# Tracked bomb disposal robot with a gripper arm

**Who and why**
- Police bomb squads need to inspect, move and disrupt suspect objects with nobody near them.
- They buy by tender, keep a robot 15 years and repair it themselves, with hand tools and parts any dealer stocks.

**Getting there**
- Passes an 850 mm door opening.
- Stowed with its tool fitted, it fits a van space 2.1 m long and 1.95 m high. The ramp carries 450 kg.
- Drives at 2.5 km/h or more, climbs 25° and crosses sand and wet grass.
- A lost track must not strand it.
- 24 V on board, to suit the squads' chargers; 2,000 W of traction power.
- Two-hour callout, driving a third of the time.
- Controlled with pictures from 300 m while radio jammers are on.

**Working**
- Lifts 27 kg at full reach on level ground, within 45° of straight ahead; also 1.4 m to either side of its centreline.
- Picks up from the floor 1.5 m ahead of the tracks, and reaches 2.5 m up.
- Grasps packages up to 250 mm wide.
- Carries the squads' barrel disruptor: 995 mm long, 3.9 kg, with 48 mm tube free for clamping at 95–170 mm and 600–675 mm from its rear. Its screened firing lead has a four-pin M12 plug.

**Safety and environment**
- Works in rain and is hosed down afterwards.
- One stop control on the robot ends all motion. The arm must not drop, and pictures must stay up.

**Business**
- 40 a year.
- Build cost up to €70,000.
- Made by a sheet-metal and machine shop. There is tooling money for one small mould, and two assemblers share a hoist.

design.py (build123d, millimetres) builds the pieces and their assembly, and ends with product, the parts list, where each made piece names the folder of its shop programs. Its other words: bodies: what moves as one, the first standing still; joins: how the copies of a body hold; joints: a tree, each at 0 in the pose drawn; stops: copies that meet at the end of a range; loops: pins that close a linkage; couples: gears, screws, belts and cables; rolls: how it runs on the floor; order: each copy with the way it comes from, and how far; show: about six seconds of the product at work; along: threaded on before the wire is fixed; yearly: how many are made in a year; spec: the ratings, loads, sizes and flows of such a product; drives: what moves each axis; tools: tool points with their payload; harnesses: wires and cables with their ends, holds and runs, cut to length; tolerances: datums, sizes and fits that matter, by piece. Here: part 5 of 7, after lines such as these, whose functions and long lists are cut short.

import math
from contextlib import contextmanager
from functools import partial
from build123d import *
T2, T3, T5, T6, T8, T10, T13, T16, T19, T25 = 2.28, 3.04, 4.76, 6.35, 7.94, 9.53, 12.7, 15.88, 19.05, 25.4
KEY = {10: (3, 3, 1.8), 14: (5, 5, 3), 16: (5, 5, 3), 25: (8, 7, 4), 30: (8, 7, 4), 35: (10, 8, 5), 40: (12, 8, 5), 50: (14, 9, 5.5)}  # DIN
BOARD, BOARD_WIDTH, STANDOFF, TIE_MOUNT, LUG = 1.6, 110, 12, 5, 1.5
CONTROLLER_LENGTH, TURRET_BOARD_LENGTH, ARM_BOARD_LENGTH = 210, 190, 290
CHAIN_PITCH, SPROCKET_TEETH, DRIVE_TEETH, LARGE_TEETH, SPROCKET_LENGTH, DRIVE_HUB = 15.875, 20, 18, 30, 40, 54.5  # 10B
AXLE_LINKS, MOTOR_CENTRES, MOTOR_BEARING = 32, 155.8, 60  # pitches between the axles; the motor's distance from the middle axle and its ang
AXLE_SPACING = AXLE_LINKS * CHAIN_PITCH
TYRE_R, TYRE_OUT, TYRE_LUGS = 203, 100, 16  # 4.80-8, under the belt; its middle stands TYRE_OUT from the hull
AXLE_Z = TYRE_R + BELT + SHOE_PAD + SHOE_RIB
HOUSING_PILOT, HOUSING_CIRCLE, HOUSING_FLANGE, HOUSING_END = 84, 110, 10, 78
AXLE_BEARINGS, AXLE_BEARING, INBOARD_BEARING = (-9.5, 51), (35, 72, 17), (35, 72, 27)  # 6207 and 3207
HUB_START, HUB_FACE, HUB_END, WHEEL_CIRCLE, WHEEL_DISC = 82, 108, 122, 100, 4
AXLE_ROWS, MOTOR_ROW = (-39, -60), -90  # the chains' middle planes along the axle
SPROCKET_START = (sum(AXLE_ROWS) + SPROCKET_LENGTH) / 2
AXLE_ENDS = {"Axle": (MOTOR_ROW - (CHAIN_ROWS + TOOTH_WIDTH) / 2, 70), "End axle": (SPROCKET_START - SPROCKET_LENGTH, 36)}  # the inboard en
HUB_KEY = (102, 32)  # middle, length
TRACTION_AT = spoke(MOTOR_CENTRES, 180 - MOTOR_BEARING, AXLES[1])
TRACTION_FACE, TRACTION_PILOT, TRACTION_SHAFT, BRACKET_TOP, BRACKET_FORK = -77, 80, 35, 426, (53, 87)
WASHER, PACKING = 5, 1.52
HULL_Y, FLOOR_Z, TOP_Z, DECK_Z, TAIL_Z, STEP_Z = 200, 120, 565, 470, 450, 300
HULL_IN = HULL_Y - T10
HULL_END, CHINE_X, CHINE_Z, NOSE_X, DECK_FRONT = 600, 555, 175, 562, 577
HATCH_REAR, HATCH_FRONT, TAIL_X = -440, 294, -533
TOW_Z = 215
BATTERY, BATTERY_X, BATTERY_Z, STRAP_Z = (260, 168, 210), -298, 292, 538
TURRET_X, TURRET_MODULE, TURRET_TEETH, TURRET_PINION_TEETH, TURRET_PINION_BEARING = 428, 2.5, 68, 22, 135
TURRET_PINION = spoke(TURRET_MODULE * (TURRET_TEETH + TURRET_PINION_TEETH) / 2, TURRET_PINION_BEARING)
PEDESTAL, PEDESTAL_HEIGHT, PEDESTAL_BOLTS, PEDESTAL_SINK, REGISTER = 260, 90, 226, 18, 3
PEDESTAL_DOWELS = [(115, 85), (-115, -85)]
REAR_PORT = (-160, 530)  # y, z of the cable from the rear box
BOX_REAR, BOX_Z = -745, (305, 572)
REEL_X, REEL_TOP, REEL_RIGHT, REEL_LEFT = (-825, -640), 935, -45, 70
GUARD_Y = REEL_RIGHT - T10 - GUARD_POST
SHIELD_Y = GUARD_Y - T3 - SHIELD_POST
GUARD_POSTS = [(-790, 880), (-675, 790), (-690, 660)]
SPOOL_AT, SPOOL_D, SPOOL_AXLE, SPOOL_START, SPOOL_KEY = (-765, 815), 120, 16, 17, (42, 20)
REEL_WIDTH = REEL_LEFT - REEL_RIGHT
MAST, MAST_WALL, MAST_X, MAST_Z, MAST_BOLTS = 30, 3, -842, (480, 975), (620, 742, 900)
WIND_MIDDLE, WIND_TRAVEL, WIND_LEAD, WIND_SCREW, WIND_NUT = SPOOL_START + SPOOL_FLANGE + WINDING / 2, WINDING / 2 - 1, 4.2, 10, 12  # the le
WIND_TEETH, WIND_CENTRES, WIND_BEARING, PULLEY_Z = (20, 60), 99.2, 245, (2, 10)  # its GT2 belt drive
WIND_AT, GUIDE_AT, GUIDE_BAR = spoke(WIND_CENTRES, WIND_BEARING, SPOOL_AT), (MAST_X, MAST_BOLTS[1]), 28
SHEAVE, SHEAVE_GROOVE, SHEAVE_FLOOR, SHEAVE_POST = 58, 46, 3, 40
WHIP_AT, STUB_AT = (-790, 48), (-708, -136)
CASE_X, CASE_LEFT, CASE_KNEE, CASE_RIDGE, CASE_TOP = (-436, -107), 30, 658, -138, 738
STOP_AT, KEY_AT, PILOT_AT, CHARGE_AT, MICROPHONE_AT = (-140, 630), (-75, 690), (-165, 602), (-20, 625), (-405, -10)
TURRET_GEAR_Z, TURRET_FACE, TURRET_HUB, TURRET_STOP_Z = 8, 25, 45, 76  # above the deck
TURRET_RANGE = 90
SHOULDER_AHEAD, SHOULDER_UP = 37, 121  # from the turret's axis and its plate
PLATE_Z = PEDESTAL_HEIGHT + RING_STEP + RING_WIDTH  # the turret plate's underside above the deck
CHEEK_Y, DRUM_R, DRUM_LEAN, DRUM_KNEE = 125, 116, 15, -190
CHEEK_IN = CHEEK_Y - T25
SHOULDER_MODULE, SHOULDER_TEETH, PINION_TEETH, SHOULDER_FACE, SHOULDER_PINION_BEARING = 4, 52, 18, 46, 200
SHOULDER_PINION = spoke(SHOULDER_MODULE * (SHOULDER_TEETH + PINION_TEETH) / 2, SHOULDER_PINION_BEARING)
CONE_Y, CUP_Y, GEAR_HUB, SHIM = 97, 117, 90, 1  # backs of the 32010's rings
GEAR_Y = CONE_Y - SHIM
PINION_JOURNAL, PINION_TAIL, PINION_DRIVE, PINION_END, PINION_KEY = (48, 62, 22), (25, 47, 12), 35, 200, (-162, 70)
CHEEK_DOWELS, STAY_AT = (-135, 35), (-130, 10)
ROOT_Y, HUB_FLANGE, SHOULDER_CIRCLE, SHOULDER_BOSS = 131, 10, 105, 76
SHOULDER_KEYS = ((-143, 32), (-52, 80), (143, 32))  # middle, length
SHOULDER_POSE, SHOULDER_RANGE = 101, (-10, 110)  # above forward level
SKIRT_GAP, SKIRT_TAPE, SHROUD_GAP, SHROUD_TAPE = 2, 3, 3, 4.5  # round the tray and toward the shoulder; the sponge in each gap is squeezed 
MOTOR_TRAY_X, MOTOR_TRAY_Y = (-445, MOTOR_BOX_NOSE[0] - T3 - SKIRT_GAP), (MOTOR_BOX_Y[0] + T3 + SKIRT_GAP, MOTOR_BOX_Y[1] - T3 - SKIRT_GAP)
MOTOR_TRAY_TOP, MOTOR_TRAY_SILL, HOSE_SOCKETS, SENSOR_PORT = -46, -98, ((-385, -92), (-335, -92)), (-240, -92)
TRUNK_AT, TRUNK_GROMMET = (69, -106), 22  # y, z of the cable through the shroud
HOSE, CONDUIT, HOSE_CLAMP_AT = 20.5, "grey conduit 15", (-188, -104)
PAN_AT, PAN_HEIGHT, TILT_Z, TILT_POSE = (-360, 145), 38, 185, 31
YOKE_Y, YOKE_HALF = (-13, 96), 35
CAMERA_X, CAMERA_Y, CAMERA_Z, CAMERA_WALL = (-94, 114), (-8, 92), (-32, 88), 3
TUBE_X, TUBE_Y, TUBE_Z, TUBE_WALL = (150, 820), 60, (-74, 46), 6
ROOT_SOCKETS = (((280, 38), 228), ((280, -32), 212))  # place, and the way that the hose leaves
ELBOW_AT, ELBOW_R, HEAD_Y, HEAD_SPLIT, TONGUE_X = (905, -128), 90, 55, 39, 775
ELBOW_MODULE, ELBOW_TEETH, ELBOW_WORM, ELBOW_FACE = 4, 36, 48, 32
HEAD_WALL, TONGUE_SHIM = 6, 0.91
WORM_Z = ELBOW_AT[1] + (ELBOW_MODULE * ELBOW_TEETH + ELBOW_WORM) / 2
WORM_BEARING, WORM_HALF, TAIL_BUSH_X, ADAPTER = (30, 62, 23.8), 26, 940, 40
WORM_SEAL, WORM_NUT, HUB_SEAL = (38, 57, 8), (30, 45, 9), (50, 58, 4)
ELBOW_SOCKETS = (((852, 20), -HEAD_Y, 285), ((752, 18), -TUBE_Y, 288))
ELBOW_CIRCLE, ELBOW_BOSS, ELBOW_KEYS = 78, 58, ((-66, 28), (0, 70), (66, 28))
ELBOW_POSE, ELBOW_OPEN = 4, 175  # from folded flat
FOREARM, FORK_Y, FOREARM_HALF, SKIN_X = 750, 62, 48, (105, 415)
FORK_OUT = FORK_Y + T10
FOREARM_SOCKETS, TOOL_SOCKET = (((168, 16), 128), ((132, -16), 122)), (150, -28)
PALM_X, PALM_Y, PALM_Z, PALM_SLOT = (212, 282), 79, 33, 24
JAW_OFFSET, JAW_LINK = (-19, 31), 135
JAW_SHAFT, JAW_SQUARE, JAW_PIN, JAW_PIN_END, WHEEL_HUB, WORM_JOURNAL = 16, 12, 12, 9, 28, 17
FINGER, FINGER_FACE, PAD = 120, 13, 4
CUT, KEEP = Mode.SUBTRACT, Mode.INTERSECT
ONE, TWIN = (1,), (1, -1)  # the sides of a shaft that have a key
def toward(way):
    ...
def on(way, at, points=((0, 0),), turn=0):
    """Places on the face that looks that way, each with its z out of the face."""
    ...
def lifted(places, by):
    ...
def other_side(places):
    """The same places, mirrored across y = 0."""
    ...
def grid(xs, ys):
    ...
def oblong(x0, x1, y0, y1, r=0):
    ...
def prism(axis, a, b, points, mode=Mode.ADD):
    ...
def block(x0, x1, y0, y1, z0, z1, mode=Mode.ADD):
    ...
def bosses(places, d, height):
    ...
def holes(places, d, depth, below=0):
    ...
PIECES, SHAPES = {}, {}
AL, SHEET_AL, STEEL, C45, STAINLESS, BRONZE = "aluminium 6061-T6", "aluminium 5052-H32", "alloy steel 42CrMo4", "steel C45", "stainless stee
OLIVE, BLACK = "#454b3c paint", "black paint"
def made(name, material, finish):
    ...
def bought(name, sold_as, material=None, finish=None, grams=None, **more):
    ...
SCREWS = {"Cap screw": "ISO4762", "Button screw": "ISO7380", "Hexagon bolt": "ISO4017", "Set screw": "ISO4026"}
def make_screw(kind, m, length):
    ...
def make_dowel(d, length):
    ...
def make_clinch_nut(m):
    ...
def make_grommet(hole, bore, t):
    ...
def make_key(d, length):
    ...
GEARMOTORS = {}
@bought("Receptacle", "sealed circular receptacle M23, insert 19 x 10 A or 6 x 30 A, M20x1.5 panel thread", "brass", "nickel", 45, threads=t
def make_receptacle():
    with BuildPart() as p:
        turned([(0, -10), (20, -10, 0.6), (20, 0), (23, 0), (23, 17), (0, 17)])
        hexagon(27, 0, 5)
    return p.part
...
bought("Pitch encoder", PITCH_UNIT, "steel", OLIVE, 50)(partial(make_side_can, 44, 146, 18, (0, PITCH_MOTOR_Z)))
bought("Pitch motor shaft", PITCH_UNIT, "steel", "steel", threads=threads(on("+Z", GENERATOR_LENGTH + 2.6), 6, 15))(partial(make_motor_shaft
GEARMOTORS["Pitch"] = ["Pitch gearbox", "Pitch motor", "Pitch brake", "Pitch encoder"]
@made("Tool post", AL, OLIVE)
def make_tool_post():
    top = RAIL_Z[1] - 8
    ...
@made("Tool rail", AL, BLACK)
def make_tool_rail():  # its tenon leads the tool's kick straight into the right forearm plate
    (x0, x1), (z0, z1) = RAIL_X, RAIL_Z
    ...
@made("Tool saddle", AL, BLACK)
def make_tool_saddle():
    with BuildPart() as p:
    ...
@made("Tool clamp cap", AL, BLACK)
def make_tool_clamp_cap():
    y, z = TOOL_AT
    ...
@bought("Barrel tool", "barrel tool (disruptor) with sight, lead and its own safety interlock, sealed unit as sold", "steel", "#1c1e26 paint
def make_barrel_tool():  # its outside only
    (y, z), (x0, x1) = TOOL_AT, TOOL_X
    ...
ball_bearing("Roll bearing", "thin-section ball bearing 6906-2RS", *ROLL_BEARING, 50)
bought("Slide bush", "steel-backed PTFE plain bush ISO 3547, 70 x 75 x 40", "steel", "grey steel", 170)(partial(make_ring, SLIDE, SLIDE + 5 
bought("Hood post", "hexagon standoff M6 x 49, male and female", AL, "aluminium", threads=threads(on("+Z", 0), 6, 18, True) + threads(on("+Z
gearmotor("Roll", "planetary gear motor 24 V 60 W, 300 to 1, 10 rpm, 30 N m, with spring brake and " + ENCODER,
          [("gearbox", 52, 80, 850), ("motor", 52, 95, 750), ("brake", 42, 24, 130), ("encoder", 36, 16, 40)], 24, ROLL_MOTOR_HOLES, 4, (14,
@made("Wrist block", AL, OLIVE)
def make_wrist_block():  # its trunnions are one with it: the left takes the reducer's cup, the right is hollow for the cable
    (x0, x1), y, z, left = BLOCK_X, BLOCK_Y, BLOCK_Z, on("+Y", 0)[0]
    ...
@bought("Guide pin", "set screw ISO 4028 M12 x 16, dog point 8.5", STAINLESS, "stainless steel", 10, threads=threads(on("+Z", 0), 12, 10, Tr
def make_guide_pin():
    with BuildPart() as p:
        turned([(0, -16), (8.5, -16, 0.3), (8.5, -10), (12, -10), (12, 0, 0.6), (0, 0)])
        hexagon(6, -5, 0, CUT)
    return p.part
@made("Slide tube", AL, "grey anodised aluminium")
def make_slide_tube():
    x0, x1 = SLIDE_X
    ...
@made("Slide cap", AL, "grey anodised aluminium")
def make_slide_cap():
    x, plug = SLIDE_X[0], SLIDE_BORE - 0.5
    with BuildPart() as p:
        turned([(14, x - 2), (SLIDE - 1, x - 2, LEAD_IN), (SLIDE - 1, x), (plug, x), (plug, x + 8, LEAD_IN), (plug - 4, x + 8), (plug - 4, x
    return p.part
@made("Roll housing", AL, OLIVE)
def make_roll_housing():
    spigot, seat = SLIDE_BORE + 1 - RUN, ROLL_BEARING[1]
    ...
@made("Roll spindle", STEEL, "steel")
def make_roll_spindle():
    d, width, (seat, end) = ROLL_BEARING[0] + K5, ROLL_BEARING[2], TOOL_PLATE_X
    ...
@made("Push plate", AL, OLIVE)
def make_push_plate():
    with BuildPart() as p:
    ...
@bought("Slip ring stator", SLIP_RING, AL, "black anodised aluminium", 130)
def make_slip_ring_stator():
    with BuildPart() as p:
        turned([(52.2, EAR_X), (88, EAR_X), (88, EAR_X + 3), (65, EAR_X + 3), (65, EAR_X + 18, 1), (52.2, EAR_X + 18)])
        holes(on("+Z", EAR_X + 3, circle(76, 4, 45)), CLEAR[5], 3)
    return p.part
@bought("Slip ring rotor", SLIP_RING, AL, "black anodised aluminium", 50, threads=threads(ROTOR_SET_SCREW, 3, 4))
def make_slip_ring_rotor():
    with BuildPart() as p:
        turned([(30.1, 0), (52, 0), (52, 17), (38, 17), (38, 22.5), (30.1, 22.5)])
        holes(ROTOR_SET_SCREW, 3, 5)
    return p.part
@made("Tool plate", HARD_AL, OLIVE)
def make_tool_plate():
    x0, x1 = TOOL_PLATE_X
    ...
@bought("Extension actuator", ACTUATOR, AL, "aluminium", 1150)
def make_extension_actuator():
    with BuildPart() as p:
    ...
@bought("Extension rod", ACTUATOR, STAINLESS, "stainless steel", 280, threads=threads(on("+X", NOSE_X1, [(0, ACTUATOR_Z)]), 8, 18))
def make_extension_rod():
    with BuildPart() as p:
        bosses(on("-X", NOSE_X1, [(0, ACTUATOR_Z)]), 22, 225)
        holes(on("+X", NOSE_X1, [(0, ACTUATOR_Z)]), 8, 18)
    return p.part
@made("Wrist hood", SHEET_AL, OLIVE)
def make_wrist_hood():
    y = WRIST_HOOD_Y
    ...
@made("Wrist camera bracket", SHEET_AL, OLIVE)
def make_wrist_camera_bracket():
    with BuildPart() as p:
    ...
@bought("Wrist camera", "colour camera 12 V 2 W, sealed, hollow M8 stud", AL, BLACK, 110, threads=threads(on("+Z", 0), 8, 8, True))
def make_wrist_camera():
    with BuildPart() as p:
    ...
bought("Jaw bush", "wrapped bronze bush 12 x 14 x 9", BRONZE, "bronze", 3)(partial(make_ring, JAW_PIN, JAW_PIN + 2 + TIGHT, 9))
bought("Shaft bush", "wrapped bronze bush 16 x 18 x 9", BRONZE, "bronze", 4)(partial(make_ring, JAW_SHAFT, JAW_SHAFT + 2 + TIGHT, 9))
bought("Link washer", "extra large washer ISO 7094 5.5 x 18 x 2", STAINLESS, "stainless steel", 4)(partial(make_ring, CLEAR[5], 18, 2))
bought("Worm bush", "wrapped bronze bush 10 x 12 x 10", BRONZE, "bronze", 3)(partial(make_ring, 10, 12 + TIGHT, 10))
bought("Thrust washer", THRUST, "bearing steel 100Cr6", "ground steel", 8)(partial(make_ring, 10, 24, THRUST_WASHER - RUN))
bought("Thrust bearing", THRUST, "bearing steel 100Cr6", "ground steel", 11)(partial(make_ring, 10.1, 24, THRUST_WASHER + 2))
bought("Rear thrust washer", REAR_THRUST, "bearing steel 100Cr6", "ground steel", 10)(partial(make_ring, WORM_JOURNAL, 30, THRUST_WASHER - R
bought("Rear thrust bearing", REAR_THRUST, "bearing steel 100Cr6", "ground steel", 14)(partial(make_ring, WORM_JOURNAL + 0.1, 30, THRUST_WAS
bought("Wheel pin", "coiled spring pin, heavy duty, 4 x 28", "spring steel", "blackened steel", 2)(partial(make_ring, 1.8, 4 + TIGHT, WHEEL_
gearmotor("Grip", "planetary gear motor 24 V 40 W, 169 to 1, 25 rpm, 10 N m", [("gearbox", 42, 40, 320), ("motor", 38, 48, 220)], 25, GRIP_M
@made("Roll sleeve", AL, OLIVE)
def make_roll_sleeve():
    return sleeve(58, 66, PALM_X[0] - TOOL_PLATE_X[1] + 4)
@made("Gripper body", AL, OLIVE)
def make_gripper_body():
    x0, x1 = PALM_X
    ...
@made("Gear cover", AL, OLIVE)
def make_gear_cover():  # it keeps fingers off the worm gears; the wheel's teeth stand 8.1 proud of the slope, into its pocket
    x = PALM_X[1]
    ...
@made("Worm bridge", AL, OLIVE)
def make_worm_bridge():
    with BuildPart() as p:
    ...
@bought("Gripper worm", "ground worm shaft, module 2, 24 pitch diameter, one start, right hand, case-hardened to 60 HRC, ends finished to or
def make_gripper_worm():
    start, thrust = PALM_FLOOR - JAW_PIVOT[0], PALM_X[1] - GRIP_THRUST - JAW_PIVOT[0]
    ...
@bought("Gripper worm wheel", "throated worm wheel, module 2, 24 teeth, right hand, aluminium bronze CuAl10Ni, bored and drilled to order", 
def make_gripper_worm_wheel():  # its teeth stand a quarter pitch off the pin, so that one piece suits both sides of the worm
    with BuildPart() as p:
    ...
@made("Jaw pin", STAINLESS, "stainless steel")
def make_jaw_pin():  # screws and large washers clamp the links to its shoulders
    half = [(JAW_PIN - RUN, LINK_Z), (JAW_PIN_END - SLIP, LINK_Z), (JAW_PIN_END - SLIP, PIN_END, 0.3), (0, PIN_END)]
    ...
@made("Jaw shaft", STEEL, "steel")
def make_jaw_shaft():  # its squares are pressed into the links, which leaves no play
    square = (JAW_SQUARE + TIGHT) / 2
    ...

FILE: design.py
def jaw_link(eyes):
    prism("Z", 0, T6, oblong(-12, JAW_LINK + 12, -12, 12, 12))
    prism("Z", 0, T6, oblong(20, JAW_LINK - 15, -6, 6, 6), CUT)
    holes(on("+Z", T6, grid(eyes, [0])), JAW_PIN_END, T6)


@made("Jaw link", STEEL, OLIVE)
def make_jaw_link():
    with BuildPart() as p:
        jaw_link([JAW_LINK])
        bosses(on("+Z", 0), WHEEL_HUB, T6)
        block(-JAW_SQUARE / 2, JAW_SQUARE / 2, -JAW_SQUARE / 2, JAW_SQUARE / 2, 0, T6, CUT)
    return p.part


@made("Idler link", AL, OLIVE)
def make_idler_link():
    with BuildPart() as p:
        jaw_link([0, JAW_LINK])
    return p.part


@made("Finger", AL, OLIVE)
def make_finger():
    x, y = JAW_OFFSET
    with BuildPart() as p:
        prism("Z", -PALM_Z, PALM_Z, [(-8, -FINGER_FACE, 8), (FINGER, -FINGER_FACE), (FINGER, -1, 4), (32, 12, 30), (x + 8, y + 13, 10), (x - 22, y + 13, 11)])
        for side in (-1, 1):
            block(30, FINGER, -FINGER_FACE, 30, side * 25, side * PALM_Z, CUT)
        block(-FINGER, FINGER, 5 - FINGER_FACE, FINGER, -21, 21, CUT)
        holes(on("+Z", PALM_Z, [(0, 0), JAW_OFFSET]), JAW_PIN + 2, 2 * PALM_Z)
    return p.part


@made("Finger pad", "rubber NBR", "black rubber")
def make_finger_pad():
    with BuildPart() as p:
        prism("Y", -FINGER_FACE - PAD, -FINGER_FACE, oblong(32, FINGER - 1, -24, 24, 3))
    return p.part


# ---------------------------------------------------------------- the boards' sockets

POWER, BUS, BRAKE_NETS, LAMP_NETS = ["GND", "+24V"], ["BUS_A", "BUS_B"], ["BRAKE_24V", "BRAKE"], ["+12V", "LAMP"]
HEAD_VIDEO, WRIST_VIDEO, CONTROL = ["VIDEO1", "SCREEN1"], ["VIDEO2", "SCREEN2"], [*BUS, "LOGIC"]
ENCODER_NETS, AMPLIFIER_NETS, BUS_PAIR, TOOL_PAIR = ["+5V", "GND", *BUS], [*BUS, "ENABLE", "GND"], [*BUS, "BUS_SCREEN"], ["TOOL_A", "TOOL_B", "BUS_SCREEN"]


def motor_nets(*axes):
    return [f"{axis}_{pole}" for axis in axes for pole in "AB"]


def potentiometer(axis):
    return ["+5V", f"{axis}_POS", "GND"]


SOCKETS = {  # reference: family, place, turn, nets from pin 1
    "Controller board": {
        "J1": ("XT60", (-92, -25), 90, POWER),
        "J2": ("Mini-Fit", (-92, 8), 0, ["BAT", "GND", "STOP", "COIL"]),
        "J3": ("Mini-Fit", (-82, 38), 0, ["BAT", "KEYED", "KEYED", "STOP", "BAT", "GND", "AUDIO", "GND"]),
        "J4": ("Micro-Fit", (-25, -44), 0, AMPLIFIER_NETS),
        "J5": ("Micro-Fit", (-25, 44), 0, AMPLIFIER_NETS),
        "J6": ("Micro-Fit", (-53, 44), 0, ["+12V", "GND", *BUS, *HEAD_VIDEO, *WRIST_VIDEO, "AUDIO", "GND", "REEL_12V", "REEL"]),
        "J7": ("Micro-Fit", (76, 44), 0, [*CONTROL, *WRIST_VIDEO, *HEAD_VIDEO, "BUS_SCREEN"]),
        "J8": ("XT30", (52, -47), 0, motor_nets("TURRET")),
        "J9": ("Micro-Fit", (95, -15), 90, BRAKE_NETS + ENCODER_NETS),
        "J10": ("Micro-Fit", (25, 44), 0, ENCODER_NETS),
    },
    "Turret board": {
        "J1": ("XT60", (72, -44), 0, POWER),
        "J2": ("Micro-Fit", (85, -20), 90, [*CONTROL, *WRIST_VIDEO, *HEAD_VIDEO, "BUS_SCREEN"]),
        "J3": ("Micro-Fit", (-20, -44), 0, ["+12V", "LIMIT", "GND"]),
        "J4": ("Micro-Fit", (-62, -44), 0, [*CONTROL, *WRIST_VIDEO, "BUS_SCREEN"]),
        "J5": ("XT60", (33, -44), 0, motor_nets("SHOULDER")),
        "J6": ("Micro-Fit", (-22, 44), 0, BRAKE_NETS + ENCODER_NETS),
        "J7": ("JST XA", (-85, -22), 270, motor_nets("PAN") + potentiometer("PAN")),  # a series of its own: no other lead fits it
        "J8": ("Micro-Fit", (-85, 14), 90, [*motor_nets("TILT"), *potentiometer("TILT"), "+12V", "GND", "ZOOM", *HEAD_VIDEO, *LAMP_NETS]),
    },
    "Arm board": {
        "J1": ("XT60", (-118, -20), 0, POWER),
        "J2": ("Micro-Fit", (-118, 10), 0, [*CONTROL, *WRIST_VIDEO, "BUS_SCREEN"]),
        "J3": ("XT60", (-42, -44), 0, motor_nets("ELBOW")),
        "J4": ("Micro-Fit", (85, 44), 0, BRAKE_NETS + ENCODER_NETS),
        "J5": ("Mini-Fit", (116, -42), 0, motor_nets("SLIDE", "GRIP") + BRAKE_NETS),
        "J6": ("Micro-Fit", (110, 20), 90, [*ENCODER_NETS, *potentiometer("SLIDE"), *TOOL_PAIR, "BUS_SCREEN", *LAMP_NETS, "+12V", "GND", *WRIST_VIDEO]),
        "J7": ("XT30", (28, -47), 0, motor_nets("PITCH")),
        "J8": ("XT30", (74, -47), 0, motor_nets("ROLL")),
    },
}


@bought("Tie mount", "bonded cable tie mount 19 x 19", "PA6", "black plastic", 1)
def make_tie_mount():
    with BuildPart() as p:
        prism("Z", 0, 1.5, oblong(-9.5, 9.5, -9.5, 9.5, 2))
        block(-5, 5, -4, 4, 0, TIE_MOUNT)
        block(-2.6, 2.6, -4, 4, 1.5, 3.3, CUT)
    return p.part


# ---------------------------------------------------------------- places, joins and order of assembly

PLACES, BODIES, JOINS, ORDER = {}, {}, [], []
BENCHES = [ORDER]
FURTHER = []


def rounded(vector):
    return [round(v, 4) for v in vector]


def join(how, first, *others):
    JOINS.extend([first, other, how] for other in others)

def copies(name):
    shape = SHAPES[name]()
    return [Part(Compound([shape.solid()]).wrapped.Moved(place.wrapped)) for place in PLACES[name]]


class Link:
    """A rigid body, and the frame in which its pieces are placed."""

    def __init__(self, body, frame=Location()):
        self.body, self.frame = body, frame
        BODIES.setdefault(body, [])

    def at(self, place, body=None):
        return Link(body or self.body, self.frame * place)

    def point(self, x=0, y=0, z=0):
        return rounded((self.frame * Pos(x, y, z)).position)

    def way(self, way):
        return [round(v, 6) for v in (self.frame * Pos(toward(way).normalized())).position - self.frame.position]

    def add(self, piece, place=Location()):
        PLACES.setdefault(piece, []).append(self.frame * place)
        BODIES[self.body].append(f"{piece}-{len(PLACES[piece])}")
        return BODIES[self.body][-1]

    def put(self, names, way=None, travel=60, **more):
        if way:
            more |= {"path": [rounded(v * travel for v in self.way(way)), *FURTHER]} if FURTHER else {"from": self.way(way), "travel": travel}
        BENCHES[-1].append({"put": list(names), **more})

    @contextmanager
    def via(self, *moves):
        """What is fitted inside takes these moves too, from its place outward."""
        FURTHER.extend(rounded(v * Vector(move).length for v in self.way(move)) for move in moves)
        yield
        FURTHER.clear()

    def fit(self, piece, way=None, travel=60, place=Location(), **more):
        name = self.add(piece, place)
        self.put([name], way, travel, **more)
        return name

    def fit_all(self, piece, places, travel=40):
        """Copies that each come down their own z."""
        names, steps = [self.add(piece, p) for p in places], {}
        for name, p in zip(names, places):
            steps.setdefault(tuple(self.at(p).way("+Z")), (p, []))[1].append(name)
        for p, together in steps.values():
            self.at(p).put(together, "+Z", travel)
        return names

    def screws(self, kind, m, length, places, sunk=2):
        name = f"{kind} M{m}x{length}"
        bought(name, f"{SCREWS[kind]} M{m}x{length}", finish="zinc steel" if kind == "Cap screw" else "stainless steel")(partial(make_screw, kind, m, length))
        return self.fit_all(name, places, length + sunk)

    def dowels(self, base, d, length, places, sunk):
        """Pins that are driven so far into the faces at these places."""
        name = f"Dowel {d}x{length}"
        bought(name, f"hardened dowel pin {d} m6 x {length}, steel, ISO 8734", "bearing steel 100Cr6", "ground steel")(partial(make_dowel, d, length))
        join("press", base, *self.fit_all(name, lifted(places, -sunk), sunk + 2))

    def clinch(self, sheet, m, screws, grip):
        """Nuts on the sheet's far face, grip below the screws' heads."""
        bought(f"Clinch nut M{m}", f"CLINCH M{m}")(partial(make_clinch_nut, m))
        join("press", sheet, *self.fit_all(f"Clinch nut M{m}", [s * Rot(180, 0, 0) for s in lifted(screws, -grip)], 30))

    def grommet(self, sheet, places, hole, bore, t):
        name = f"Grommet {hole}x{bore}"
        bought(name, f"rubber grommet for a {hole} mm hole, {hole} x {bore}, {t:.0f} mm panel", "rubber", "black rubber", flexible=True)(partial(make_grommet, hole, bore, t))
        join("snap", sheet, *self.fit_all(name, places, 15))

    def key(self, shaft, d, middle, length, sides=ONE, lift=20):
        name = f"Key {KEY[d][0]}x{length}"
        bought(name, f"parallel key DIN 6885 A {KEY[d][0]} x {KEY[d][1]} x {length}", STEEL, "steel")(partial(make_key, d, length))
        for side in sides:  # tight in a P9 seat, drawn at size
            join("press", shaft, self.at(Rot(0, 0, 90 - 90 * side)).fit(name, "+X", lift, Pos(0, 0, middle)))

    def bearing(self, name, z, way, travel, turning):
        """Both rings in one step: the outer on this body, the inner on the turning one."""
        rings = self.add(f"{name} outer ring", Pos(0, 0, z)), Link(turning, self.frame).add(f"{name} inner ring", Pos(0, 0, z))
        self.put(rings, way, travel)
        return rings

    def gearmotor(self, name, travel, turning, turn=0):
        names = [*(self.add(part) for part in GEARMOTORS[name]), Link(turning, self.frame).add(f"{name} motor shaft", Rot(0, 0, turn))]
        self.put(names, "-Z", travel)
        return [names[0], names[-1]]

    def receptacles(self, seats):
        self.fit_all("Flange receptacle", seats)
        self.screws("Cap screw", 3, 8, [seat * s for seat in seats for s in FLANGE_SCREWS])

    def board(self, piece, seat, length):
        self.fit_all("Board standoff", under_board(seat, length))
        self.at(seat).fit(piece, "+Z", 60, Pos(0, 0, STANDOFF))
        self.screws("Button screw", 4, 8, lifted(under_board(seat, length), STANDOFF + BOARD))

    @contextmanager
    def bench(self, name, way, travel, *moves):
        """What is fitted inside is built aside, and then comes in as one."""
        BENCHES.append([])
        yield
        steps = BENCHES.pop()
        ORDER.append({"group": name, "steps": steps})
        with self.via(*moves):
            self.put([f"@{name}"], way, travel)


JOINTS, COUPLES, DRIVES, LOOPS = [], [], [], []


def joint(name, base, moves, way="+Z", kind="hinge", **more):
    JOINTS.append({"name": name, "type": kind, "on": base.body, "moves": moves.body, "at": moves.point(), "axis": moves.way(way), **more})


def drive(name, by, rated, peak, speed, brake=True):
    # Extension, grip, pan and tilt hold by a self-locking worm or screw, listed as their brake
    DRIVES.append({"joint": name, "by": by, "rated": rated, "peak": peak, "speed": speed, "brake": brake})


hull = Link("hull")
deck = hull.at(Pos(TURRET_X, 0, DECK_Z + T19))
SIDES = {"right": (Location(), "-Z"), "left": (HALF_TURN, "+Z")}  # the drive's place, and the axis about which it rolls forward


def fit_hull():
    belly = hull.fit("Hull belly")
    right = hull.fit("Right hull side", "-Y")
    left = hull.fit("Left hull side", "+Y", place=Pos(0, HULL_Y + HULL_IN, 0))
    tray, tail = hull.fit("Battery tray", "+Z", 320), hull.fit("Hull tail", "+Z", 320)
    bulkhead, top = hull.fit("Hull bulkhead", "+Z", 120), deck.fit("Turret deck", "+Z", 120)
    for side in (right, left):  # MIG, sealed all round
        join("weld", side, belly, tray, tail, bulkhead, top)
    join("weld", belly, tail, top)
    join("weld", bulkhead, top)
    hull.fit_all("Tow eye", on("-X", -HULL_END, [(0, TOW_Z)]))
    with hull.via((0, 0, 400)):
        for piece, x in (("Tow washer", T10), ("Nut M16", T10 + 3)):
            hull.fit_all(piece, on("+X", x - HULL_END, [(0, TOW_Z)]), 500)
    hull.screws("Button screw", 10, 12, DRAINS)
    hull.fit_all("Hull vent", VENTS)
    hull.screws("Button screw", 4, 10, [seat * s for seat in VENTS for s in VENT_SCREWS])
    for half in (hull, hull.at(HALF_TURN)):
        with half.via((-400, 0, 0), (0, 0, 460)):
            half.fit("Ballast plate", "+Z", 10)
        half.fit_all("Hull washer", BALLAST_SCREWS, 10)
        half.screws("Button screw", 10, 30, lifted(BALLAST_SCREWS, 3))


def end_washer(link, place):
    link.fit_all("End washer", [place], 10)
    link.screws("Button screw", 10, 20, lifted([place], WASHER))


def fit_axles(side):
    """Three axles and their two chains; gives the axles, and the sprocket that the motor drives."""
    (turn, spin), axles, sprockets = SIDES[side], [], {}
    frame = hull.at(turn)
    names = [f"{side} {place} wheel" for place in ("rear", "middle", "front")][:: 1 if side == "right" else -1]
    for k, (name, seat) in enumerate(zip(names, AXLE_SEATS)):
        fixed, axle, piece = frame.at(seat), frame.at(seat, name), "Axle" if k == 1 else "End axle"
        with fixed.bench(f"{name} axle unit", "+Z", 130):
            housing = fixed.fit("Axle housing")
            outboard = fixed.bearing("Axle bearing", AXLE_BEARINGS[1], "+Z", 40, name)
            shaft = axle.fit(piece, "+Z", 200)
            axle.fit("Bearing spacer", "-Z", 170, Pos(0, 0, AXLE_BEARINGS[0] + INBOARD_BEARING[2]))
            inboard = fixed.bearing("Inboard bearing", AXLE_BEARINGS[0], "-Z", 120, name)
            join("press", housing, outboard[0], inboard[0], fixed.fit("Axle seal", "+Z", 60, Pos(0, 0, HOUSING_END - 8)))
            join("press", shaft, outboard[1], inboard[1])
            axle.fit("Distance ring", "-Z", 100, Pos(0, 0, SPROCKET_START))
            axle.key(shaft, AXLE_BEARING[0], *sprocket_key(piece))
            axle.key(shaft, 30, *HUB_KEY)
        fixed.screws("Cap screw", 6, 20, HOUSING_SCREWS)
        joint(name, hull, axle, spin)
        axles.append(axle)
    for k, piece in ((0, "End axle"), (2, "End axle"), (1, "Axle")):
        axle = axles[k]
        with frame.via(*[((1 - k) * (AXLE_SPACING - 90), 0, 0)] * (k != 1), (0, 0, 420)):
            sprockets[k] = axle.fit("Middle sprocket", "-Z", 90) if k == 1 else axle.fit("Sprocket", "-Z", 90, Pos(0, 0, sum(AXLE_ROWS) / 2) * Rot(90 * k, 0, 0))
            end_washer(axle, *on("-Z", AXLE_ENDS[piece][0]))
    for k, place in zip((0, 2), TENSIONERS):
        tensioner = frame.at(place)
        with tensioner.bench(f"{names[k]} tensioner", "+Y", 100, ((1 - k) * 150, 0, 0), (0, 0, 460)):
            tensioner.fit("Tensioner slide")
            tensioner.fit("Chain tensioner", "+Z")
            tensioner.screws("Cap screw", 5, 12, SLIPPER_SCREWS)
        with frame.via(((1 - k) * 150, 0, 0), (0, 0, 460)):
            tensioner.fit("Tensioner nut bar", "+Y", 100)
        tensioner.fit_all("Hull washer", TENSIONER_SCREWS, 10)
        tensioner.screws("Button screw", 10, 30, lifted(TENSIONER_SCREWS, 3))
        chain = frame.fit("Axle chain", place=AXLE_SEATS[k // 2] * Pos(0, 0, AXLE_ROWS[k // 2]), in_place="wound")
        COUPLES.append({"follows": names[k], "drive": names[1], "between": [sprockets[k], sprockets[1]], "belt": chain})
    return axles, sprockets[1]


def fit_traction(side, axles, sprocket):
    turn, spin = SIDES[side]
    frame = hull.at(turn)
    motor = frame.at(*on("-Y", TRACTION_FACE, [TRACTION_AT]))
    output = motor.at(Rot(0, 0, 180 - MOTOR_BEARING), f"{side} traction")
    with frame.bench(f"{side} traction unit", "+Z", 460):
        frame.fit("Motor bracket")
        unit = motor.gearmotor("Traction", 60, output.body, 180 - MOTOR_BEARING)
        motor.screws("Button screw", 8, 20, on("+Z", T10, TRACTION_HOLES))
        driver = output.fit("Drive sprocket", "+Z", 100, Pos(0, 0, DRIVE_SEAT))
        end_washer(output, *on("+Z", DRIVE_SEAT + DRIVE_HUB))
    frame.fit_all("Slot cover", FLOOR_COVERS + WALL_COVERS, 10)
    frame.screws("Button screw", 10, 25, lifted(BRACKET_SCREWS + BRACKET_WALL_SCREWS, T3))
    chain = frame.fit("Motor chain", place=AXLE_SEATS[1] * Pos(0, 0, MOTOR_ROW) * Rot(0, 0, 180 - MOTOR_BEARING), in_place="wound")
    joint(output.body, hull, output, spin)
    COUPLES.insert(0, {"follows": output.body, "drive": axles[1].body, "between": [driver, sprocket], "belt": chain})
    drive(axles[1].body, unit, 220, 440, 228)


def fit_track(axles, turn):
    tyres = []
    for axle in axles:
        axle.fit("Wheel hub", "+Z", 50)
        end_washer(axle, *on("+Z", HUB_END))
        tyres.append([axle.body, axle.add("Tyre")])
        axle.put([axle.add("Rim"), tyres[-1][1]], "+Z", 120)
        axle.screws("Hexagon bolt", 12, 20, WHEEL_BOLTS)
    track = hull.at(turn * Pos(0, -HULL_Y - TYRE_OUT, AXLE_Z))
    # The track is riveted on the bench, goes over the flat tyres and is tensioned by their air; it runs round, but is listed with the hull
    belt = track.fit("Track belt", in_place="wound")
    COUPLES.append({"follows": tyres[2][0], "drive": tyres[0][0], "between": [tyres[2][1], tyres[0][1]], "belt": belt})
    for shoe in map(track.at, shoe_places()):
        join("stake", shoe.fit("Track shoe", "-Z", 100), *shoe.fit_all("Track rivet", RIVETS, 25))
    return tyres


def packed_screws(places):
    both = places + other_side(places)
    hull.fit_all("Packing shim", [Pos(s.position) for s in lifted(both, -T3 - PACKING / 2)], 130)
    hull.screws("Button screw", 6, 12, both)


def fit_electrics():
    pad = on("+Y", -HULL_IN, [(BATTERY_X, BATTERY_Z + 120)])
    for wall, place in (("Right hull side-1", pad), ("Left hull side-1", other_side(pad))):
        join("glue", wall, *hull.fit_all("Battery pad", place))
    hull.fit_all("Battery", BATTERY_SEATS, 300)
    hull.fit("Battery strap", "+Z", 100)
    packed_screws(STRAP_SCREWS)
    with hull.bench("electronics tray", "+Z", 160):
        tray = hull.fit("Electronics tray")
        for m, places in TRAY_NUTS.items():
            hull.clinch(tray, m, places, T3)
        hull.grommet(tray, TRAY_PORTS, 70, 64, T3)
    packed_screws(TRAY_SCREWS)
    for seat in (AMPLIFIER_SEAT, *other_side([AMPLIFIER_SEAT])):
        hull.fit("Traction amplifier", "+Z", 110, seat)
        hull.at(seat).screws("Cap screw", 5, 12, on("+Z", 5, AMPLIFIER_HOLES))
    for name, (seat, y) in SWITCHGEAR.items():
        hull.fit(name, "+Z", 150, seat)
        hull.at(seat).screws("Cap screw", 5, 10, on("+Z", 5, grid([0], (-y, y))))
    hull.screws("Hexagon bolt", 6, 12, [seat * post for seat in BATTERY_SEATS for post in lifted(BATTERY_POSTS, LUG)])
    hull.fit_all("Nut M6", [seat * stud for name, (seat, _) in SWITCHGEAR.items() for stud in lifted(STUDS[name], LUG)])
    hull.fit("Inclinometer", "+Z", 150, LEVEL_SEAT)
    hull.at(LEVEL_SEAT).screws("Button screw", 4, 10, lifted(LEVEL_HOLES, 4))
    hull.board("Controller board", CONTROLLER_SEAT, CONTROLLER_LENGTH)


def fit_rear_box():
    with hull.bench("rear box", "-X", 120):
        shell = hull.fit("Rear box shell")
        join("weld", shell, hull.fit("Rear box end", "-Y"), hull.fit("Rear box end", "+Y", place=Pos(0, HULL_Y + BOX_IN, 0)))  # TIG
        hull.fit_all("Cable gland", on("+X", TAIL_X, [REAR_PORT]))
        hull.fit_all("Gland nut", on("-X", TAIL_X - T5, [REAR_PORT]))
        hull.grommet(shell, on("+Z", BOX_Z[1], [RADIO_PORT]), 25, 19, T5)
    hull.screws("Cap screw", 8, 20, BOX_SCREWS)
    with hull.via((0, 0, 300)):
        hull.fit_all("Nut M8", [s * Pos(0, 0, -2 * T5) * Rot(180, 0, 0) for s in BOX_SCREWS], 150)
    hull.fit_all("Cable gland", on("-X", HATCH_REAR, [REAR_PORT]), 14)


def fit_level_wind(driver):
    screw = hull.at(WIND_SEAT, "wind screw")
    nut = screw.at(Pos(0, 0, WIND_MIDDLE), "level wind")
    roller = nut.at(Pos(WIND_REACH, 0, -WIND_NUT / 2), "guide roller")
    with screw.bench("level wind", "+Z", 40):
        unit = [nut.add("Wind nut"), screw.add("Wind screw")]
        screw.put(unit)
        for way, z, head in (("-Z", -WIND_NUT / 2 - T3, -WIND_NUT / 2 - T3), ("+Z", WIND_NUT / 2, WIND_NUT / 2 + T3)):
            nut.fit("Wind fork", way, 80, Pos(0, 0, z))
            nut.screws("Button screw", 3, 8, on(way, head, FORK_HOLES))
        roller.fit("Guide roller", "+X")
        hull.fit("Fibre guide bar", "-Y", 120, *on("-Y", REEL_LEFT, [GUIDE_AT]))
        follower = screw.fit("Wind pulley", "-Z", 30)
    belt = hull.fit("Wind belt", place=REEL_SEAT * Rot(0, 0, 180 - WIND_BEARING), in_place="wound")
    joint(screw.body, hull, screw)
    joint(nut.body, hull, nut, kind="slide", range=[-WIND_TRAVEL, WIND_TRAVEL])
    joint(roller.body, nut, roller)
    COUPLES.append({"follows": screw.body, "drive": "spool", "between": [follower, driver], "belt": belt})
    COUPLES.append({"follows": nut.body, "drive": screw.body, "ratio": -WIND_LEAD / 360, "between": unit, "unit": True})  # one traverse


def fit_reel():
    seat, spool = hull.at(REEL_SEAT), hull.at(REEL_SEAT, "spool")
    join("press", hull.fit("Right reel cheek", "+Z"), hull.at(WIND_SEAT).fit("Wind bush", "+Z", 20, Pos(0, 0, -8)))
    hull.screws("Cap screw", 5, 16, REEL_FOOT_SCREWS[::2])
    drive("spool", seat.at(Pos(0, 0, -T10)).gearmotor("Reel", 40, "spool"), 0.25, 0.25, 2040, False)  # it winds in; the fibre pays out against the clutch
    seat.screws("Button screw", 4, 16, REEL_MOTOR_HOLES)
    fit_level_wind(spool.fit("Spool pulley", "+Z", 30))
    with seat.bench("spool axle", "+Z", 40):
        spool.key(spool.fit("Spool axle"), SPOOL_AXLE, *SPOOL_KEY)
    spool.screws("Set screw", 4, 6, lifted(SPOOL_SET_SCREW, -1))
    spool.fit("Fibre spool", "+Z", 130)
    with hull.bench("left reel cheek", "+Y", 40):
        join("press", hull.fit("Left reel cheek"), seat.fit("Spool bush", "-Z", 20, Pos(0, 0, REEL_WIDTH)), hull.at(WIND_SEAT).fit("Wind bush", "-Z", 20, Pos(0, 0, REEL_WIDTH)))
    hull.screws("Cap screw", 5, 16, REEL_FOOT_SCREWS[1::2])
    seat.put([seat.add("Rotary joint stator"), spool.add("Rotary joint rotor")], "+Z", 30)
    seat.screws("Button screw", 4, 10, ROTARY_SCREWS)
    joint("spool", hull, spool)
    hull.fit("Guide mast", "+Y")
    hull.screws("Cap screw", 8, 12, MAST_SCREWS[::2], MAST)
    hull.screws("Cap screw", 8, 30, MAST_SCREWS[1:2], MAST)
    hull.fit_all("Fibre eye", FIBRE_EYE)
    pin = hull.at(SHEAVE_SEAT)
    sheave = pin.at(Pos(0, 0, SHEAVE_POST), "sheave")
    pin.fit("Sheave post", "+Z")
    sheave.fit("Fibre sheave", "+Z")
    pin.fit("Shoulder screw", "+Z", place=Pos(0, 0, SHEAVE_POST))
    joint("sheave", hull, sheave)
    hull.fit_all("Radio", [RADIO_SEAT])
    hull.at(RADIO_SEAT).screws("Cap screw", 4, 12, RADIO_HOLES)
    hull.fit_all("Guard post", on("-Y", REEL_RIGHT - T10, GUARD_POSTS))
    with hull.bench("radio guard", "-Y", 100):
        join("weld", hull.fit("Radio guard rim"), hull.fit("Radio guard face", "-Y"))  # TIG
    hull.fit_all("Shield post", on("-Y", GUARD_Y - T3, GUARD_POSTS))
    hull.fit("Reel roof", "-Y", 260)
    hull.screws("Button screw", 5, 16, ROOF_SCREWS)
    hull.fit_all("Whip aerial", on("+Z", REEL_TOP + T5, [WHIP_AT]))
    hull.fit_all("Stub aerial", on("+Z", REEL_TOP + T5, [STUB_AT]))
    for at, way in ((WHIP_AT, (-100, 0, 0)), (STUB_AT, (0, -60, 0))):
        with hull.via(way):
            hull.fit_all("Thin nut M10", on("-Z", REEL_TOP, [at]), 8)
    hull.fit("Reel shield", "-Y")
    hull.screws("Button screw", 6, 12, on("-Y", SHIELD_Y - T3, GUARD_POSTS))
    for hinge in HINGES:
        hull.fit("Cover hinge", "-X", 40, hinge)
        hull.at(hinge).screws("Button screw", 3, 6, HINGE_SCREWS[:2])
    with hull.bench("rear box cover", "-Y", 30, (-30, 0, 0), (0, -400, 0)):
        hull.fit("Rear box cover")
        for hinge in HINGES:
            hull.fit("Hinge leaf", "-X", 40, hinge)
            hull.at(hinge).screws("Button screw", 3, 6, HINGE_SCREWS[2:])
    hull.screws("Button screw", 4, 10, BOX_COVER_SCREWS + other_side(BOX_COVER_SCREWS))


def fit_latches(seats):
    for seat in seats:
        hull.at(seat).fit("Latch", "+Z", 20)
        hull.at(seat).screws("Button screw", 4, 10, on("+Z", 2, LATCH_HOLES))


def fit_lid():
    with hull.bench("lid", "+Z", 20):
        lid = hull.fit("Hull lid")
        join("glue", lid, hull.fit("Lid gasket", "-Z"))
        hull.fit_all("Receptacle", [LID_SOCKET])
    hull.fit_all("Straight plug", [LID_SOCKET])
    fit_latches(LID_LATCH_SEATS + [s * HALF_TURN for s in other_side(LID_LATCH_SEATS)])
    with hull.bench("middle case", "+Z", 200):
        shell = hull.fit("Case shell")
        with hull.via((0, 0, -200)):
            hull.clinch(shell, 4, [seat * s for seat in CASE_LATCH_SEATS for s in KEEPER_HOLES], T2 + 1.5)
            hull.clinch(shell, 4, [CASE_SLOPE * s for s in PANEL_SCREWS], 2 * T2)
        join("weld", shell, hull.fit("Case front", "+X"), hull.fit("Case rear", "-X"))  # TIG
        for piece, at in (("Stop button", STOP_AT), ("Key switch", KEY_AT), ("Pilot lamp", PILOT_AT), ("Receptacle", CHARGE_AT), ("Straight plug", CHARGE_AT)):  # the plug seals the charging socket
            hull.fit_all(piece, on("-X", CASE_X[0], [at]))
        with hull.via((0, 0, -200)):
            hull.fit_all("Panel nut", on("+X", CASE_X[0] + T3, [STOP_AT, KEY_AT, PILOT_AT]))
            hull.fit_all("Gland nut", on("+X", CASE_X[0] + T3, [CHARGE_AT]))
        hull.fit_all("Microphone", on("+Z", CASE_TOP, [MICROPHONE_AT]))
        hull.fit_all("Thin nut M8", on("-Z", CASE_TOP - T2, [MICROPHONE_AT]), 180)
        hull.fit_all("Latch keeper", CASE_LATCH_SEATS)
        hull.screws("Button screw", 4, 8, [seat * s for seat in CASE_LATCH_SEATS for s in KEEPER_HOLES])
    hull.screws("Button screw", 5, 8, CASE_SCREWS)
    fit_latches(CASE_LATCH_SEATS)
    panel = hull.at(CASE_SLOPE)
    with panel.bench("case panel", "+Z", 40):
        join("glue", panel.fit("Case panel"), panel.fit("Case window", "-Z"))
    panel.screws("Button screw", 4, 8, PANEL_SCREWS)


turret = deck.at(Pos(SHOULDER_AHEAD, 0, PLATE_Z + T19 + SHOULDER_UP), "turret")
upper_arm = turret.at(Rot(0, -SHOULDER_POSE, 0), "upper arm")
yoke = turret.at(PAN_SEAT, "camera yoke")
camera = yoke.at(Pos(0, 0, TILT_Z) * Rot(0, TILT_POSE, 0), "camera")


def meshing(bearing, wheel_turn, count, pinion):
    """The turn of a pinion that stands at that bearing from its wheel."""
    return bearing + 180 + (180 + (bearing - wheel_turn) * count) / pinion


def pivot_cap(link, place):
    link.fit_all("Pivot cap", [place], 10)
    link.screws("Button screw", 10, 20, lifted([place], WASHER))


def large_washer(link, z):
    link.fit_all("Large washer", on("+Z", z))
    link.screws("Button screw", 6, 12, on("+Z", z + 3))


def fit_turret_motor():
    motor, turn = deck.at(Pos(*TURRET_PINION, -T19)), meshing(TURRET_PINION_BEARING, 0, TURRET_TEETH, TURRET_PINION_TEETH)
    pinion = deck.at(Pos(*TURRET_PINION, TURRET_GEAR_Z - 1) * Rot(0, 0, turn), "turret pinion")
    with hull.via((-200, 0, 0), (0, 0, 420)):
        drive("turret", motor.gearmotor("Turret", 76, pinion.body, turn), 300, 500, 15)
    motor.screws("Cap screw", 6, 20, on("+Z", T19 - 7, TURRET_MOTOR_HOLES))
    pinion.fit("Turret pinion", "+Z")
    large_washer(pinion, TURRET_HUB)
    joint("turret", hull, Link("turret", deck.frame), range=[-TURRET_RANGE, TURRET_RANGE])
    joint("turret pinion", hull, pinion)
    COUPLES.append({"follows": "turret pinion", "drive": "turret", "ratio": -TURRET_TEETH / TURRET_PINION_TEETH, "between": ["Turret pinion-1", "Turret gear-1"]})


def fit_turret():
    ring, top = Link("turret", deck.frame), Pos(0, 0, PEDESTAL_HEIGHT)
    deck.dowels("Turret deck-1", 10, 24, on("+Z", 0, PEDESTAL_DOWELS), 14)
    pedestal = deck.fit("Pedestal", "+Z", 120)
    deck.screws("Cap screw", 12, 90, PEDESTAL_SCREWS)
    deck.screws("Cap screw", 8, 20, DECK_SCREWS)
    with deck.bench("slewing ring", "+Z", 120):
        deck.put([deck.add("Slewing outer ring", top), ring.add("Slewing inner ring", top)])
        spacer = ring.at(Pos(0, 0, TURRET_GEAR_Z + TURRET_FACE))
        spacer.dowels(spacer.fit("Gear spacer", "-Z", 20), 12, 40, TURRET_PEG, 23)
        ring.fit("Turret gear", "-Z", 20, Pos(0, 0, TURRET_GEAR_Z))
        ring.screws("Cap screw", 8, 90, on("-Z", TURRET_GEAR_Z + 9, GEAR_BOLTS))
    deck.at(top).screws("Cap screw", 8, 35, OUTER_RING_SCREWS)
    deck.dowels(pedestal, 12, 50, TURRET_STOP + other_side(TURRET_STOP), 50)
    deck.screws("Button screw", 8, 12, GREASE_PLUG)
    plate = turret.fit("Turret plate", "+Z")
    turret.screws("Cap screw", 8, 30, PLATE_SCREWS)
    turret.dowels(plate, 8, 30, CHEEK_PINS + other_side(CHEEK_PINS), 17)
    join("glue", plate, turret.fit("Drip collar", "+Z", 30, Pos(-SHOULDER_AHEAD, 0, -SHOULDER_UP)))  # bedded in sealant

def fit_shoulder():
    right, left = on("-Y", 0)[0], on("+Y", 0)[0]
    shaft, turn = upper_arm.at(right), meshing(SHOULDER_PINION_BEARING, SHOULDER_POSE, SHOULDER_TEETH, PINION_TEETH)
    pinion = turret.at(*on("-Y", 0, [SHOULDER_PINION], turn), "shoulder pinion")

    def cheek(name, side):
        join("press", turret.fit(name), turret.at(side).fit("Shoulder bearing cup", "-Z", 30), turret.at(side).fit("Shoulder seal", "+Z", 20, Pos(0, 0, CHEEK_Y - 7)))

    with turret.bench("right cheek", "-Y", 60):
        cheek("Right cheek", right)
    turret.screws("Cap screw", 10, 30, CHEEK_SCREWS)
    turret.fit_all("Cheek stay", on("+Y", 0, [STAY_AT]))
    turret.screws("Cap screw", 10, 30, STAY_SCREW)
    with turret.bench("shoulder shaft", "+Y", 70):
        axle = shaft.fit("Shoulder shaft")
        shaft.key(axle, 50, *SHOULDER_KEYS[1], TWIN)
        shaft.fit("Shoulder gear", "-Z", 170, Pos(0, 0, -GEAR_Y))
        shaft.fit("Shim pack", "-Z", 80, Pos(0, 0, -CONE_Y))
        upper_arm.fit_all("Shoulder bearing cone", [right, left], 80)
    with turret.bench("left cheek", "+Y", 280):
        cheek("Left cheek", left)
        motor = turret.at(SHOULDER_MOTOR_SEAT)
        join("press", "Left cheek-1", motor.fit("Pinion needle bearing", "+Z", 30, Pos(0, 0, T25 - PINION_JOURNAL[2])))
        drive("shoulder", motor.gearmotor("Shoulder", 90, pinion.body, turn - 150), 1550, 2100, 5.6)
        motor.screws("Cap screw", 8, 30, lifted(SHOULDER_MOTOR_HOLES, T25 - 9))
        with pinion.bench("shoulder pinion", "+Z", 110):
            spindle = pinion.fit("Shoulder pinion")
            pinion.key(spindle, PINION_DRIVE, *PINION_KEY, TWIN)
            join("press", spindle, Link("turret", pinion.frame).bearing("Pinion bearing", CHEEK_IN, "+Z", 20, pinion.body)[1])
    turret.screws("Cap screw", 10, 30, other_side(CHEEK_SCREWS + STAY_SCREW))
    for key in SHOULDER_KEYS[::2]:
        shaft.key(axle, 50, *key, TWIN)
    joint("shoulder", turret, upper_arm, "-Y", range=[a - SHOULDER_POSE for a in SHOULDER_RANGE], after={"elbow": 165})  # the elbow opens as the arm comes down, to keep the gripper off deck and floor
    joint("shoulder pinion", turret, pinion)
    COUPLES.append({"follows": "shoulder pinion", "drive": "shoulder", "ratio": -SHOULDER_TEETH / PINION_TEETH, "between": ["Shoulder pinion-1", "Shoulder gear-1"]})
    join("glue", "Left cheek-1", turret.fit("Cheek seal", "+X", 20))
    with turret.bench("motor tray", "-X", 260):
        tray = turret.fit("Motor tray")
        join("weld", tray, turret.fit("Motor tray back", "-X"), turret.fit("Motor tray front", "+X"))  # TIG, sealed all round
        join("glue", tray, turret.fit("Skirt seal", in_place="wound"), *turret.fit_all("Skirt spacer", lifted(MOTOR_BOX_SCREWS, -T3 - SKIRT_GAP), 10))
        turret.grommet(tray, on("-Y", MOTOR_TRAY_Y[0], [SENSOR_PORT]), 16, 4, T5)
        turret.board("Turret board", TURRET_BOARD_SEAT, TURRET_BOARD_LENGTH)
    turret.screws("Button screw", 6, 20, MOTOR_TRAY_SCREWS)
    lean = math.radians(DRUM_LEAN)
    with turret.bench("shroud", (math.sin(lean), 0, math.cos(lean)), 300):
        shroud = turret.fit("Shoulder shroud")
        turret.at(SENSOR_SEAT).clinch(shroud, 4, SENSOR_SCREWS, 22 + T2)
        turret.grommet(shroud, [SHROUD_PORT], TRUNK_GROMMET, 16, T2)  # slit underneath
        join("glue", shroud, turret.fit("Shroud seal", "-X"))
        turret.fit_all("Limit sensor", [SENSOR_SEAT])
        turret.at(SENSOR_SEAT).screws("Cap screw", 4, 30, SENSOR_SCREWS)
    turret.screws("Button screw", 4, 10, SHROUD_SCREWS)
    turret.fit_all("Receptacle", on("-Y", MOTOR_TRAY_Y[0], HOSE_SOCKETS))
    turret.fit_all("Hose clamp", on("-Y", -CHEEK_Y, [HOSE_CLAMP_AT]))
    turret.screws("Cap screw", 6, 30, on("-Y", -CHEEK_Y - 20, [HOSE_CLAMP_AT]))


def fit_camera():
    with turret.bench("motor box", "+Z", 260):
        join("weld", turret.fit("Motor box shell"), turret.fit("Motor box left side", "+Y"), turret.fit("Motor box right side", "-Y"))  # TIG
        pan = [turret.add("Pan gearbox", PAN_SEAT), yoke.add("Pan table")]
        turret.put(pan, "+Z", 80)
        turret.at(PAN_SEAT).screws("Cap screw", 5, 12, lifted(PAN_HOLES, T3))
    turret.screws("Button screw", 5, 10, MOTOR_BOX_SCREWS)
    for cheek, stops in (("Right cheek-1", SHOULDER_STOPS), ("Left cheek-1", other_side(SHOULDER_STOPS))):
        turret.dowels(cheek, 20, 40, stops, 24)
    with yoke.bench("yoke base", "+Z", 60):
        yoke.grommet(yoke.fit("Yoke base"), on("+Z", PAN_HEIGHT + T10), 16, 7, T10)  # it shuts the pan bore round the cable
    yoke.screws("Button screw", 5, 20, YOKE_SCREWS)
    with yoke.bench("tilt drive", "-Y", 40):
        yoke.fit("Right upright")
        tilt = yoke.at(TILT_SEAT).gearmotor("Tilt", 40, "camera", TILT_POSE - 90)
        yoke.at(TILT_SEAT).screws("Button screw", 4, 12, lifted(TILT_HOLES, T6))
    yoke.screws("Button screw", 5, 16, UPRIGHT_SCREWS[:2])
    with camera.bench("camera tube", "+Y", 40):
        camera.fit("Camera tube")
        for piece, seat in zip(("Tilt hub", "Tilt pivot"), TILT_HUB_SEATS):
            with camera.via((150, 0, 0)):
                camera.fit_all(piece, [seat], 20)
            camera.at(seat).screws("Button screw", 4, 8, TILT_HUB_SCREWS)
        camera.fit_all("Lamp", [LAMP_SEAT])
        with camera.via((150, 0, 0)):
            camera.at(LAMP_SEAT).fit_all("Thin nut M8", on("-Z", -CAMERA_WALL), 10)
    camera.at(TILT_HUB_SEATS[0]).screws("Set screw", 5, 6, on("+X", 9, [(0, 10.5)]))
    with yoke.bench("left upright", "+Y", 40):
        join("press", yoke.fit("Left upright"), yoke.fit("Tilt bush", "-Y", 20, *on("+Y", YOKE_Y[1], [(0, TILT_Z)])))
    yoke.screws("Button screw", 5, 16, UPRIGHT_SCREWS[2:])
    with camera.bench("zoom camera", "-X", 220):
        camera.fit("Camera back")
        camera.fit("Zoom camera", "+X")
        camera.screws("Button screw", 4, 20, ZOOM_SCREWS)
    with camera.bench("camera bezel", "+X", 15):
        join("glue", camera.fit("Camera bezel"), *camera.fit_all("Camera window", on("-X", CAMERA_X[1] - 1, [LENS_AT])))  # bedded in silicone
    camera.screws("Button screw", 3, 8, CAMERA_END_SCREWS)
    joint("camera pan", turret, yoke, range=[-180, 180])
    joint("camera tilt", yoke, camera, "-Y", range=[TILT_POSE - 90, TILT_POSE + 90])
    drive("camera pan", pan, 5, 8, 30)
    drive("camera tilt", tilt, 3.5, 6, 30)


forearm = upper_arm.at(Pos(ELBOW_AT[0], 0, ELBOW_AT[1]) * Rot(0, 180 - ELBOW_POSE, 0), "forearm")
wrist = forearm.at(Pos(FOREARM, 0, 0), "wrist")
slide, hand = Link("slide", wrist.frame), Link("hand", wrist.frame)
RIGHT, LEFT, AHEAD = on("-Y", 0)[0], on("+Y", 0)[0], on("+X", 0)[0]
ROOT_PLUGS = [on("-Y", -ROOT_Y - T19, [at], turn)[0] for at, turn in ROOT_SOCKETS]
ELBOW_PLUGS = [on("-Y", y, [at], turn)[0] for at, y, turn in ELBOW_SOCKETS]
FOREARM_PLUGS = [on("-Y", -FORK_OUT, [at], turn)[0] for at, turn in FOREARM_SOCKETS]


def fit_elbow_gearbox():
    line = upper_arm.at(*on("+X", ELBOW_AT[0], [(0, WORM_Z)]))
    turn = -90 + ELBOW_POSE * ELBOW_TEETH  # brings the groove to the wheel's tooth
    worm, shaft = line.at(Rot(0, 0, turn), "elbow worm"), forearm.at(RIGHT)
    case = Link("upper arm", shaft.frame)
    housing = upper_arm.fit("Elbow housing")
    right = case.bearing("Elbow bearing", HEAD_SPLIT, "-Z", 110, "forearm")
    join("press", housing, right[0], line.fit("Tail bush", "+Z", 70, Pos(0, 0, TAIL_BUSH_X - ELBOW_AT[0])))
    with shaft.bench("elbow shaft", "-Z", 150):
        axle = shaft.fit("Elbow shaft")
        shaft.key(axle, 40, *ELBOW_KEYS[1], TWIN)
        shaft.fit("Elbow worm wheel", "-Z", 130)
    screw = worm.fit("Elbow worm", "-Z", 200, lead=math.pi * ELBOW_MODULE, at=worm.point())
    join("press", housing, line.fit("Worm seal", "-Z", 60, *on("-Z", WORM_COLLAR + 2 + WORM_SEAL[2])))
    thrust = line.bearing("Worm bearing", WORM_SEAT, "-Z", 50, worm.body)
    join("press", screw, thrust[1])  # the worm's tail stands on an anvil, through the bore that is still open
    worm.fit("Worm nut", "-Z", 20, Pos(0, 0, WORM_SEAT - WORM_NUT[2]))
    join("press", housing, line.fit("Sealing cap", "+Z", 50, Pos(0, 0, TAIL_BUSH_X + 17 - ELBOW_AT[0])))
    upper_arm.dowels(housing, 12, 45, ELBOW_STOPS, 15)
    with upper_arm.bench("elbow cover", "+Y", 60):
        cover = upper_arm.fit("Elbow cover")
        left = case.bearing("Elbow bearing", -HEAD_SPLIT - 12, "+Z", 20, "forearm")
    join("press", cover, left[0])
    upper_arm.screws("Button screw", 5, 25, HEAD_SCREWS)
    upper_arm.screws("Button screw", 10, 12, GEAR_PLUGS + LEVEL_PLUG)
    upper_arm.fit("Worm tail cover", "+X")
    upper_arm.screws("Button screw", 4, 8, TAIL_COVER_SCREWS)
    for half, side in ((housing, RIGHT), (cover, LEFT)):
        join("press", half, forearm.at(side, "upper arm").fit("Hub seal", "+Z", 40, Pos(0, 0, HEAD_Y - HUB_SEAL[2])))
    join("glue", housing, upper_arm.fit("Tongue shim", "-Y"), upper_arm.fit("Tongue shim", "+Y", place=Pos(0, 2 * (TUBE_Y - TUBE_WALL) - TONGUE_SHIM, 0)))  # bedded on sealant
    motor = line.at(Pos(0, 0, WORM_SEAT - ADAPTER))
    with upper_arm.bench("elbow motor", "-X", 60):
        upper_arm.fit("Elbow motor adapter")
        drive("elbow", motor.gearmotor("Elbow", 60, worm.body, turn), 645, 900, 8)
        motor.screws("Cap screw", 5, 20, lifted(ELBOW_MOTOR_HOLES, 12))
    upper_arm.screws("Cap screw", 6, 50, ADAPTER_SCREWS)
    for middle, length in ELBOW_KEYS[::2]:
        with shaft.via((0, 0, middle)):
            shaft.key(axle, 40, middle, length, TWIN, KEY[40][2] + 0.1)
    joint("elbow", upper_arm, forearm, "-Y", range=[0, ELBOW_OPEN - ELBOW_POSE])
    joint("elbow worm", upper_arm, worm)
    COUPLES.append({"follows": "elbow worm", "drive": "elbow", "ratio": ELBOW_TEETH, "between": [screw, "Elbow worm wheel-1"]})
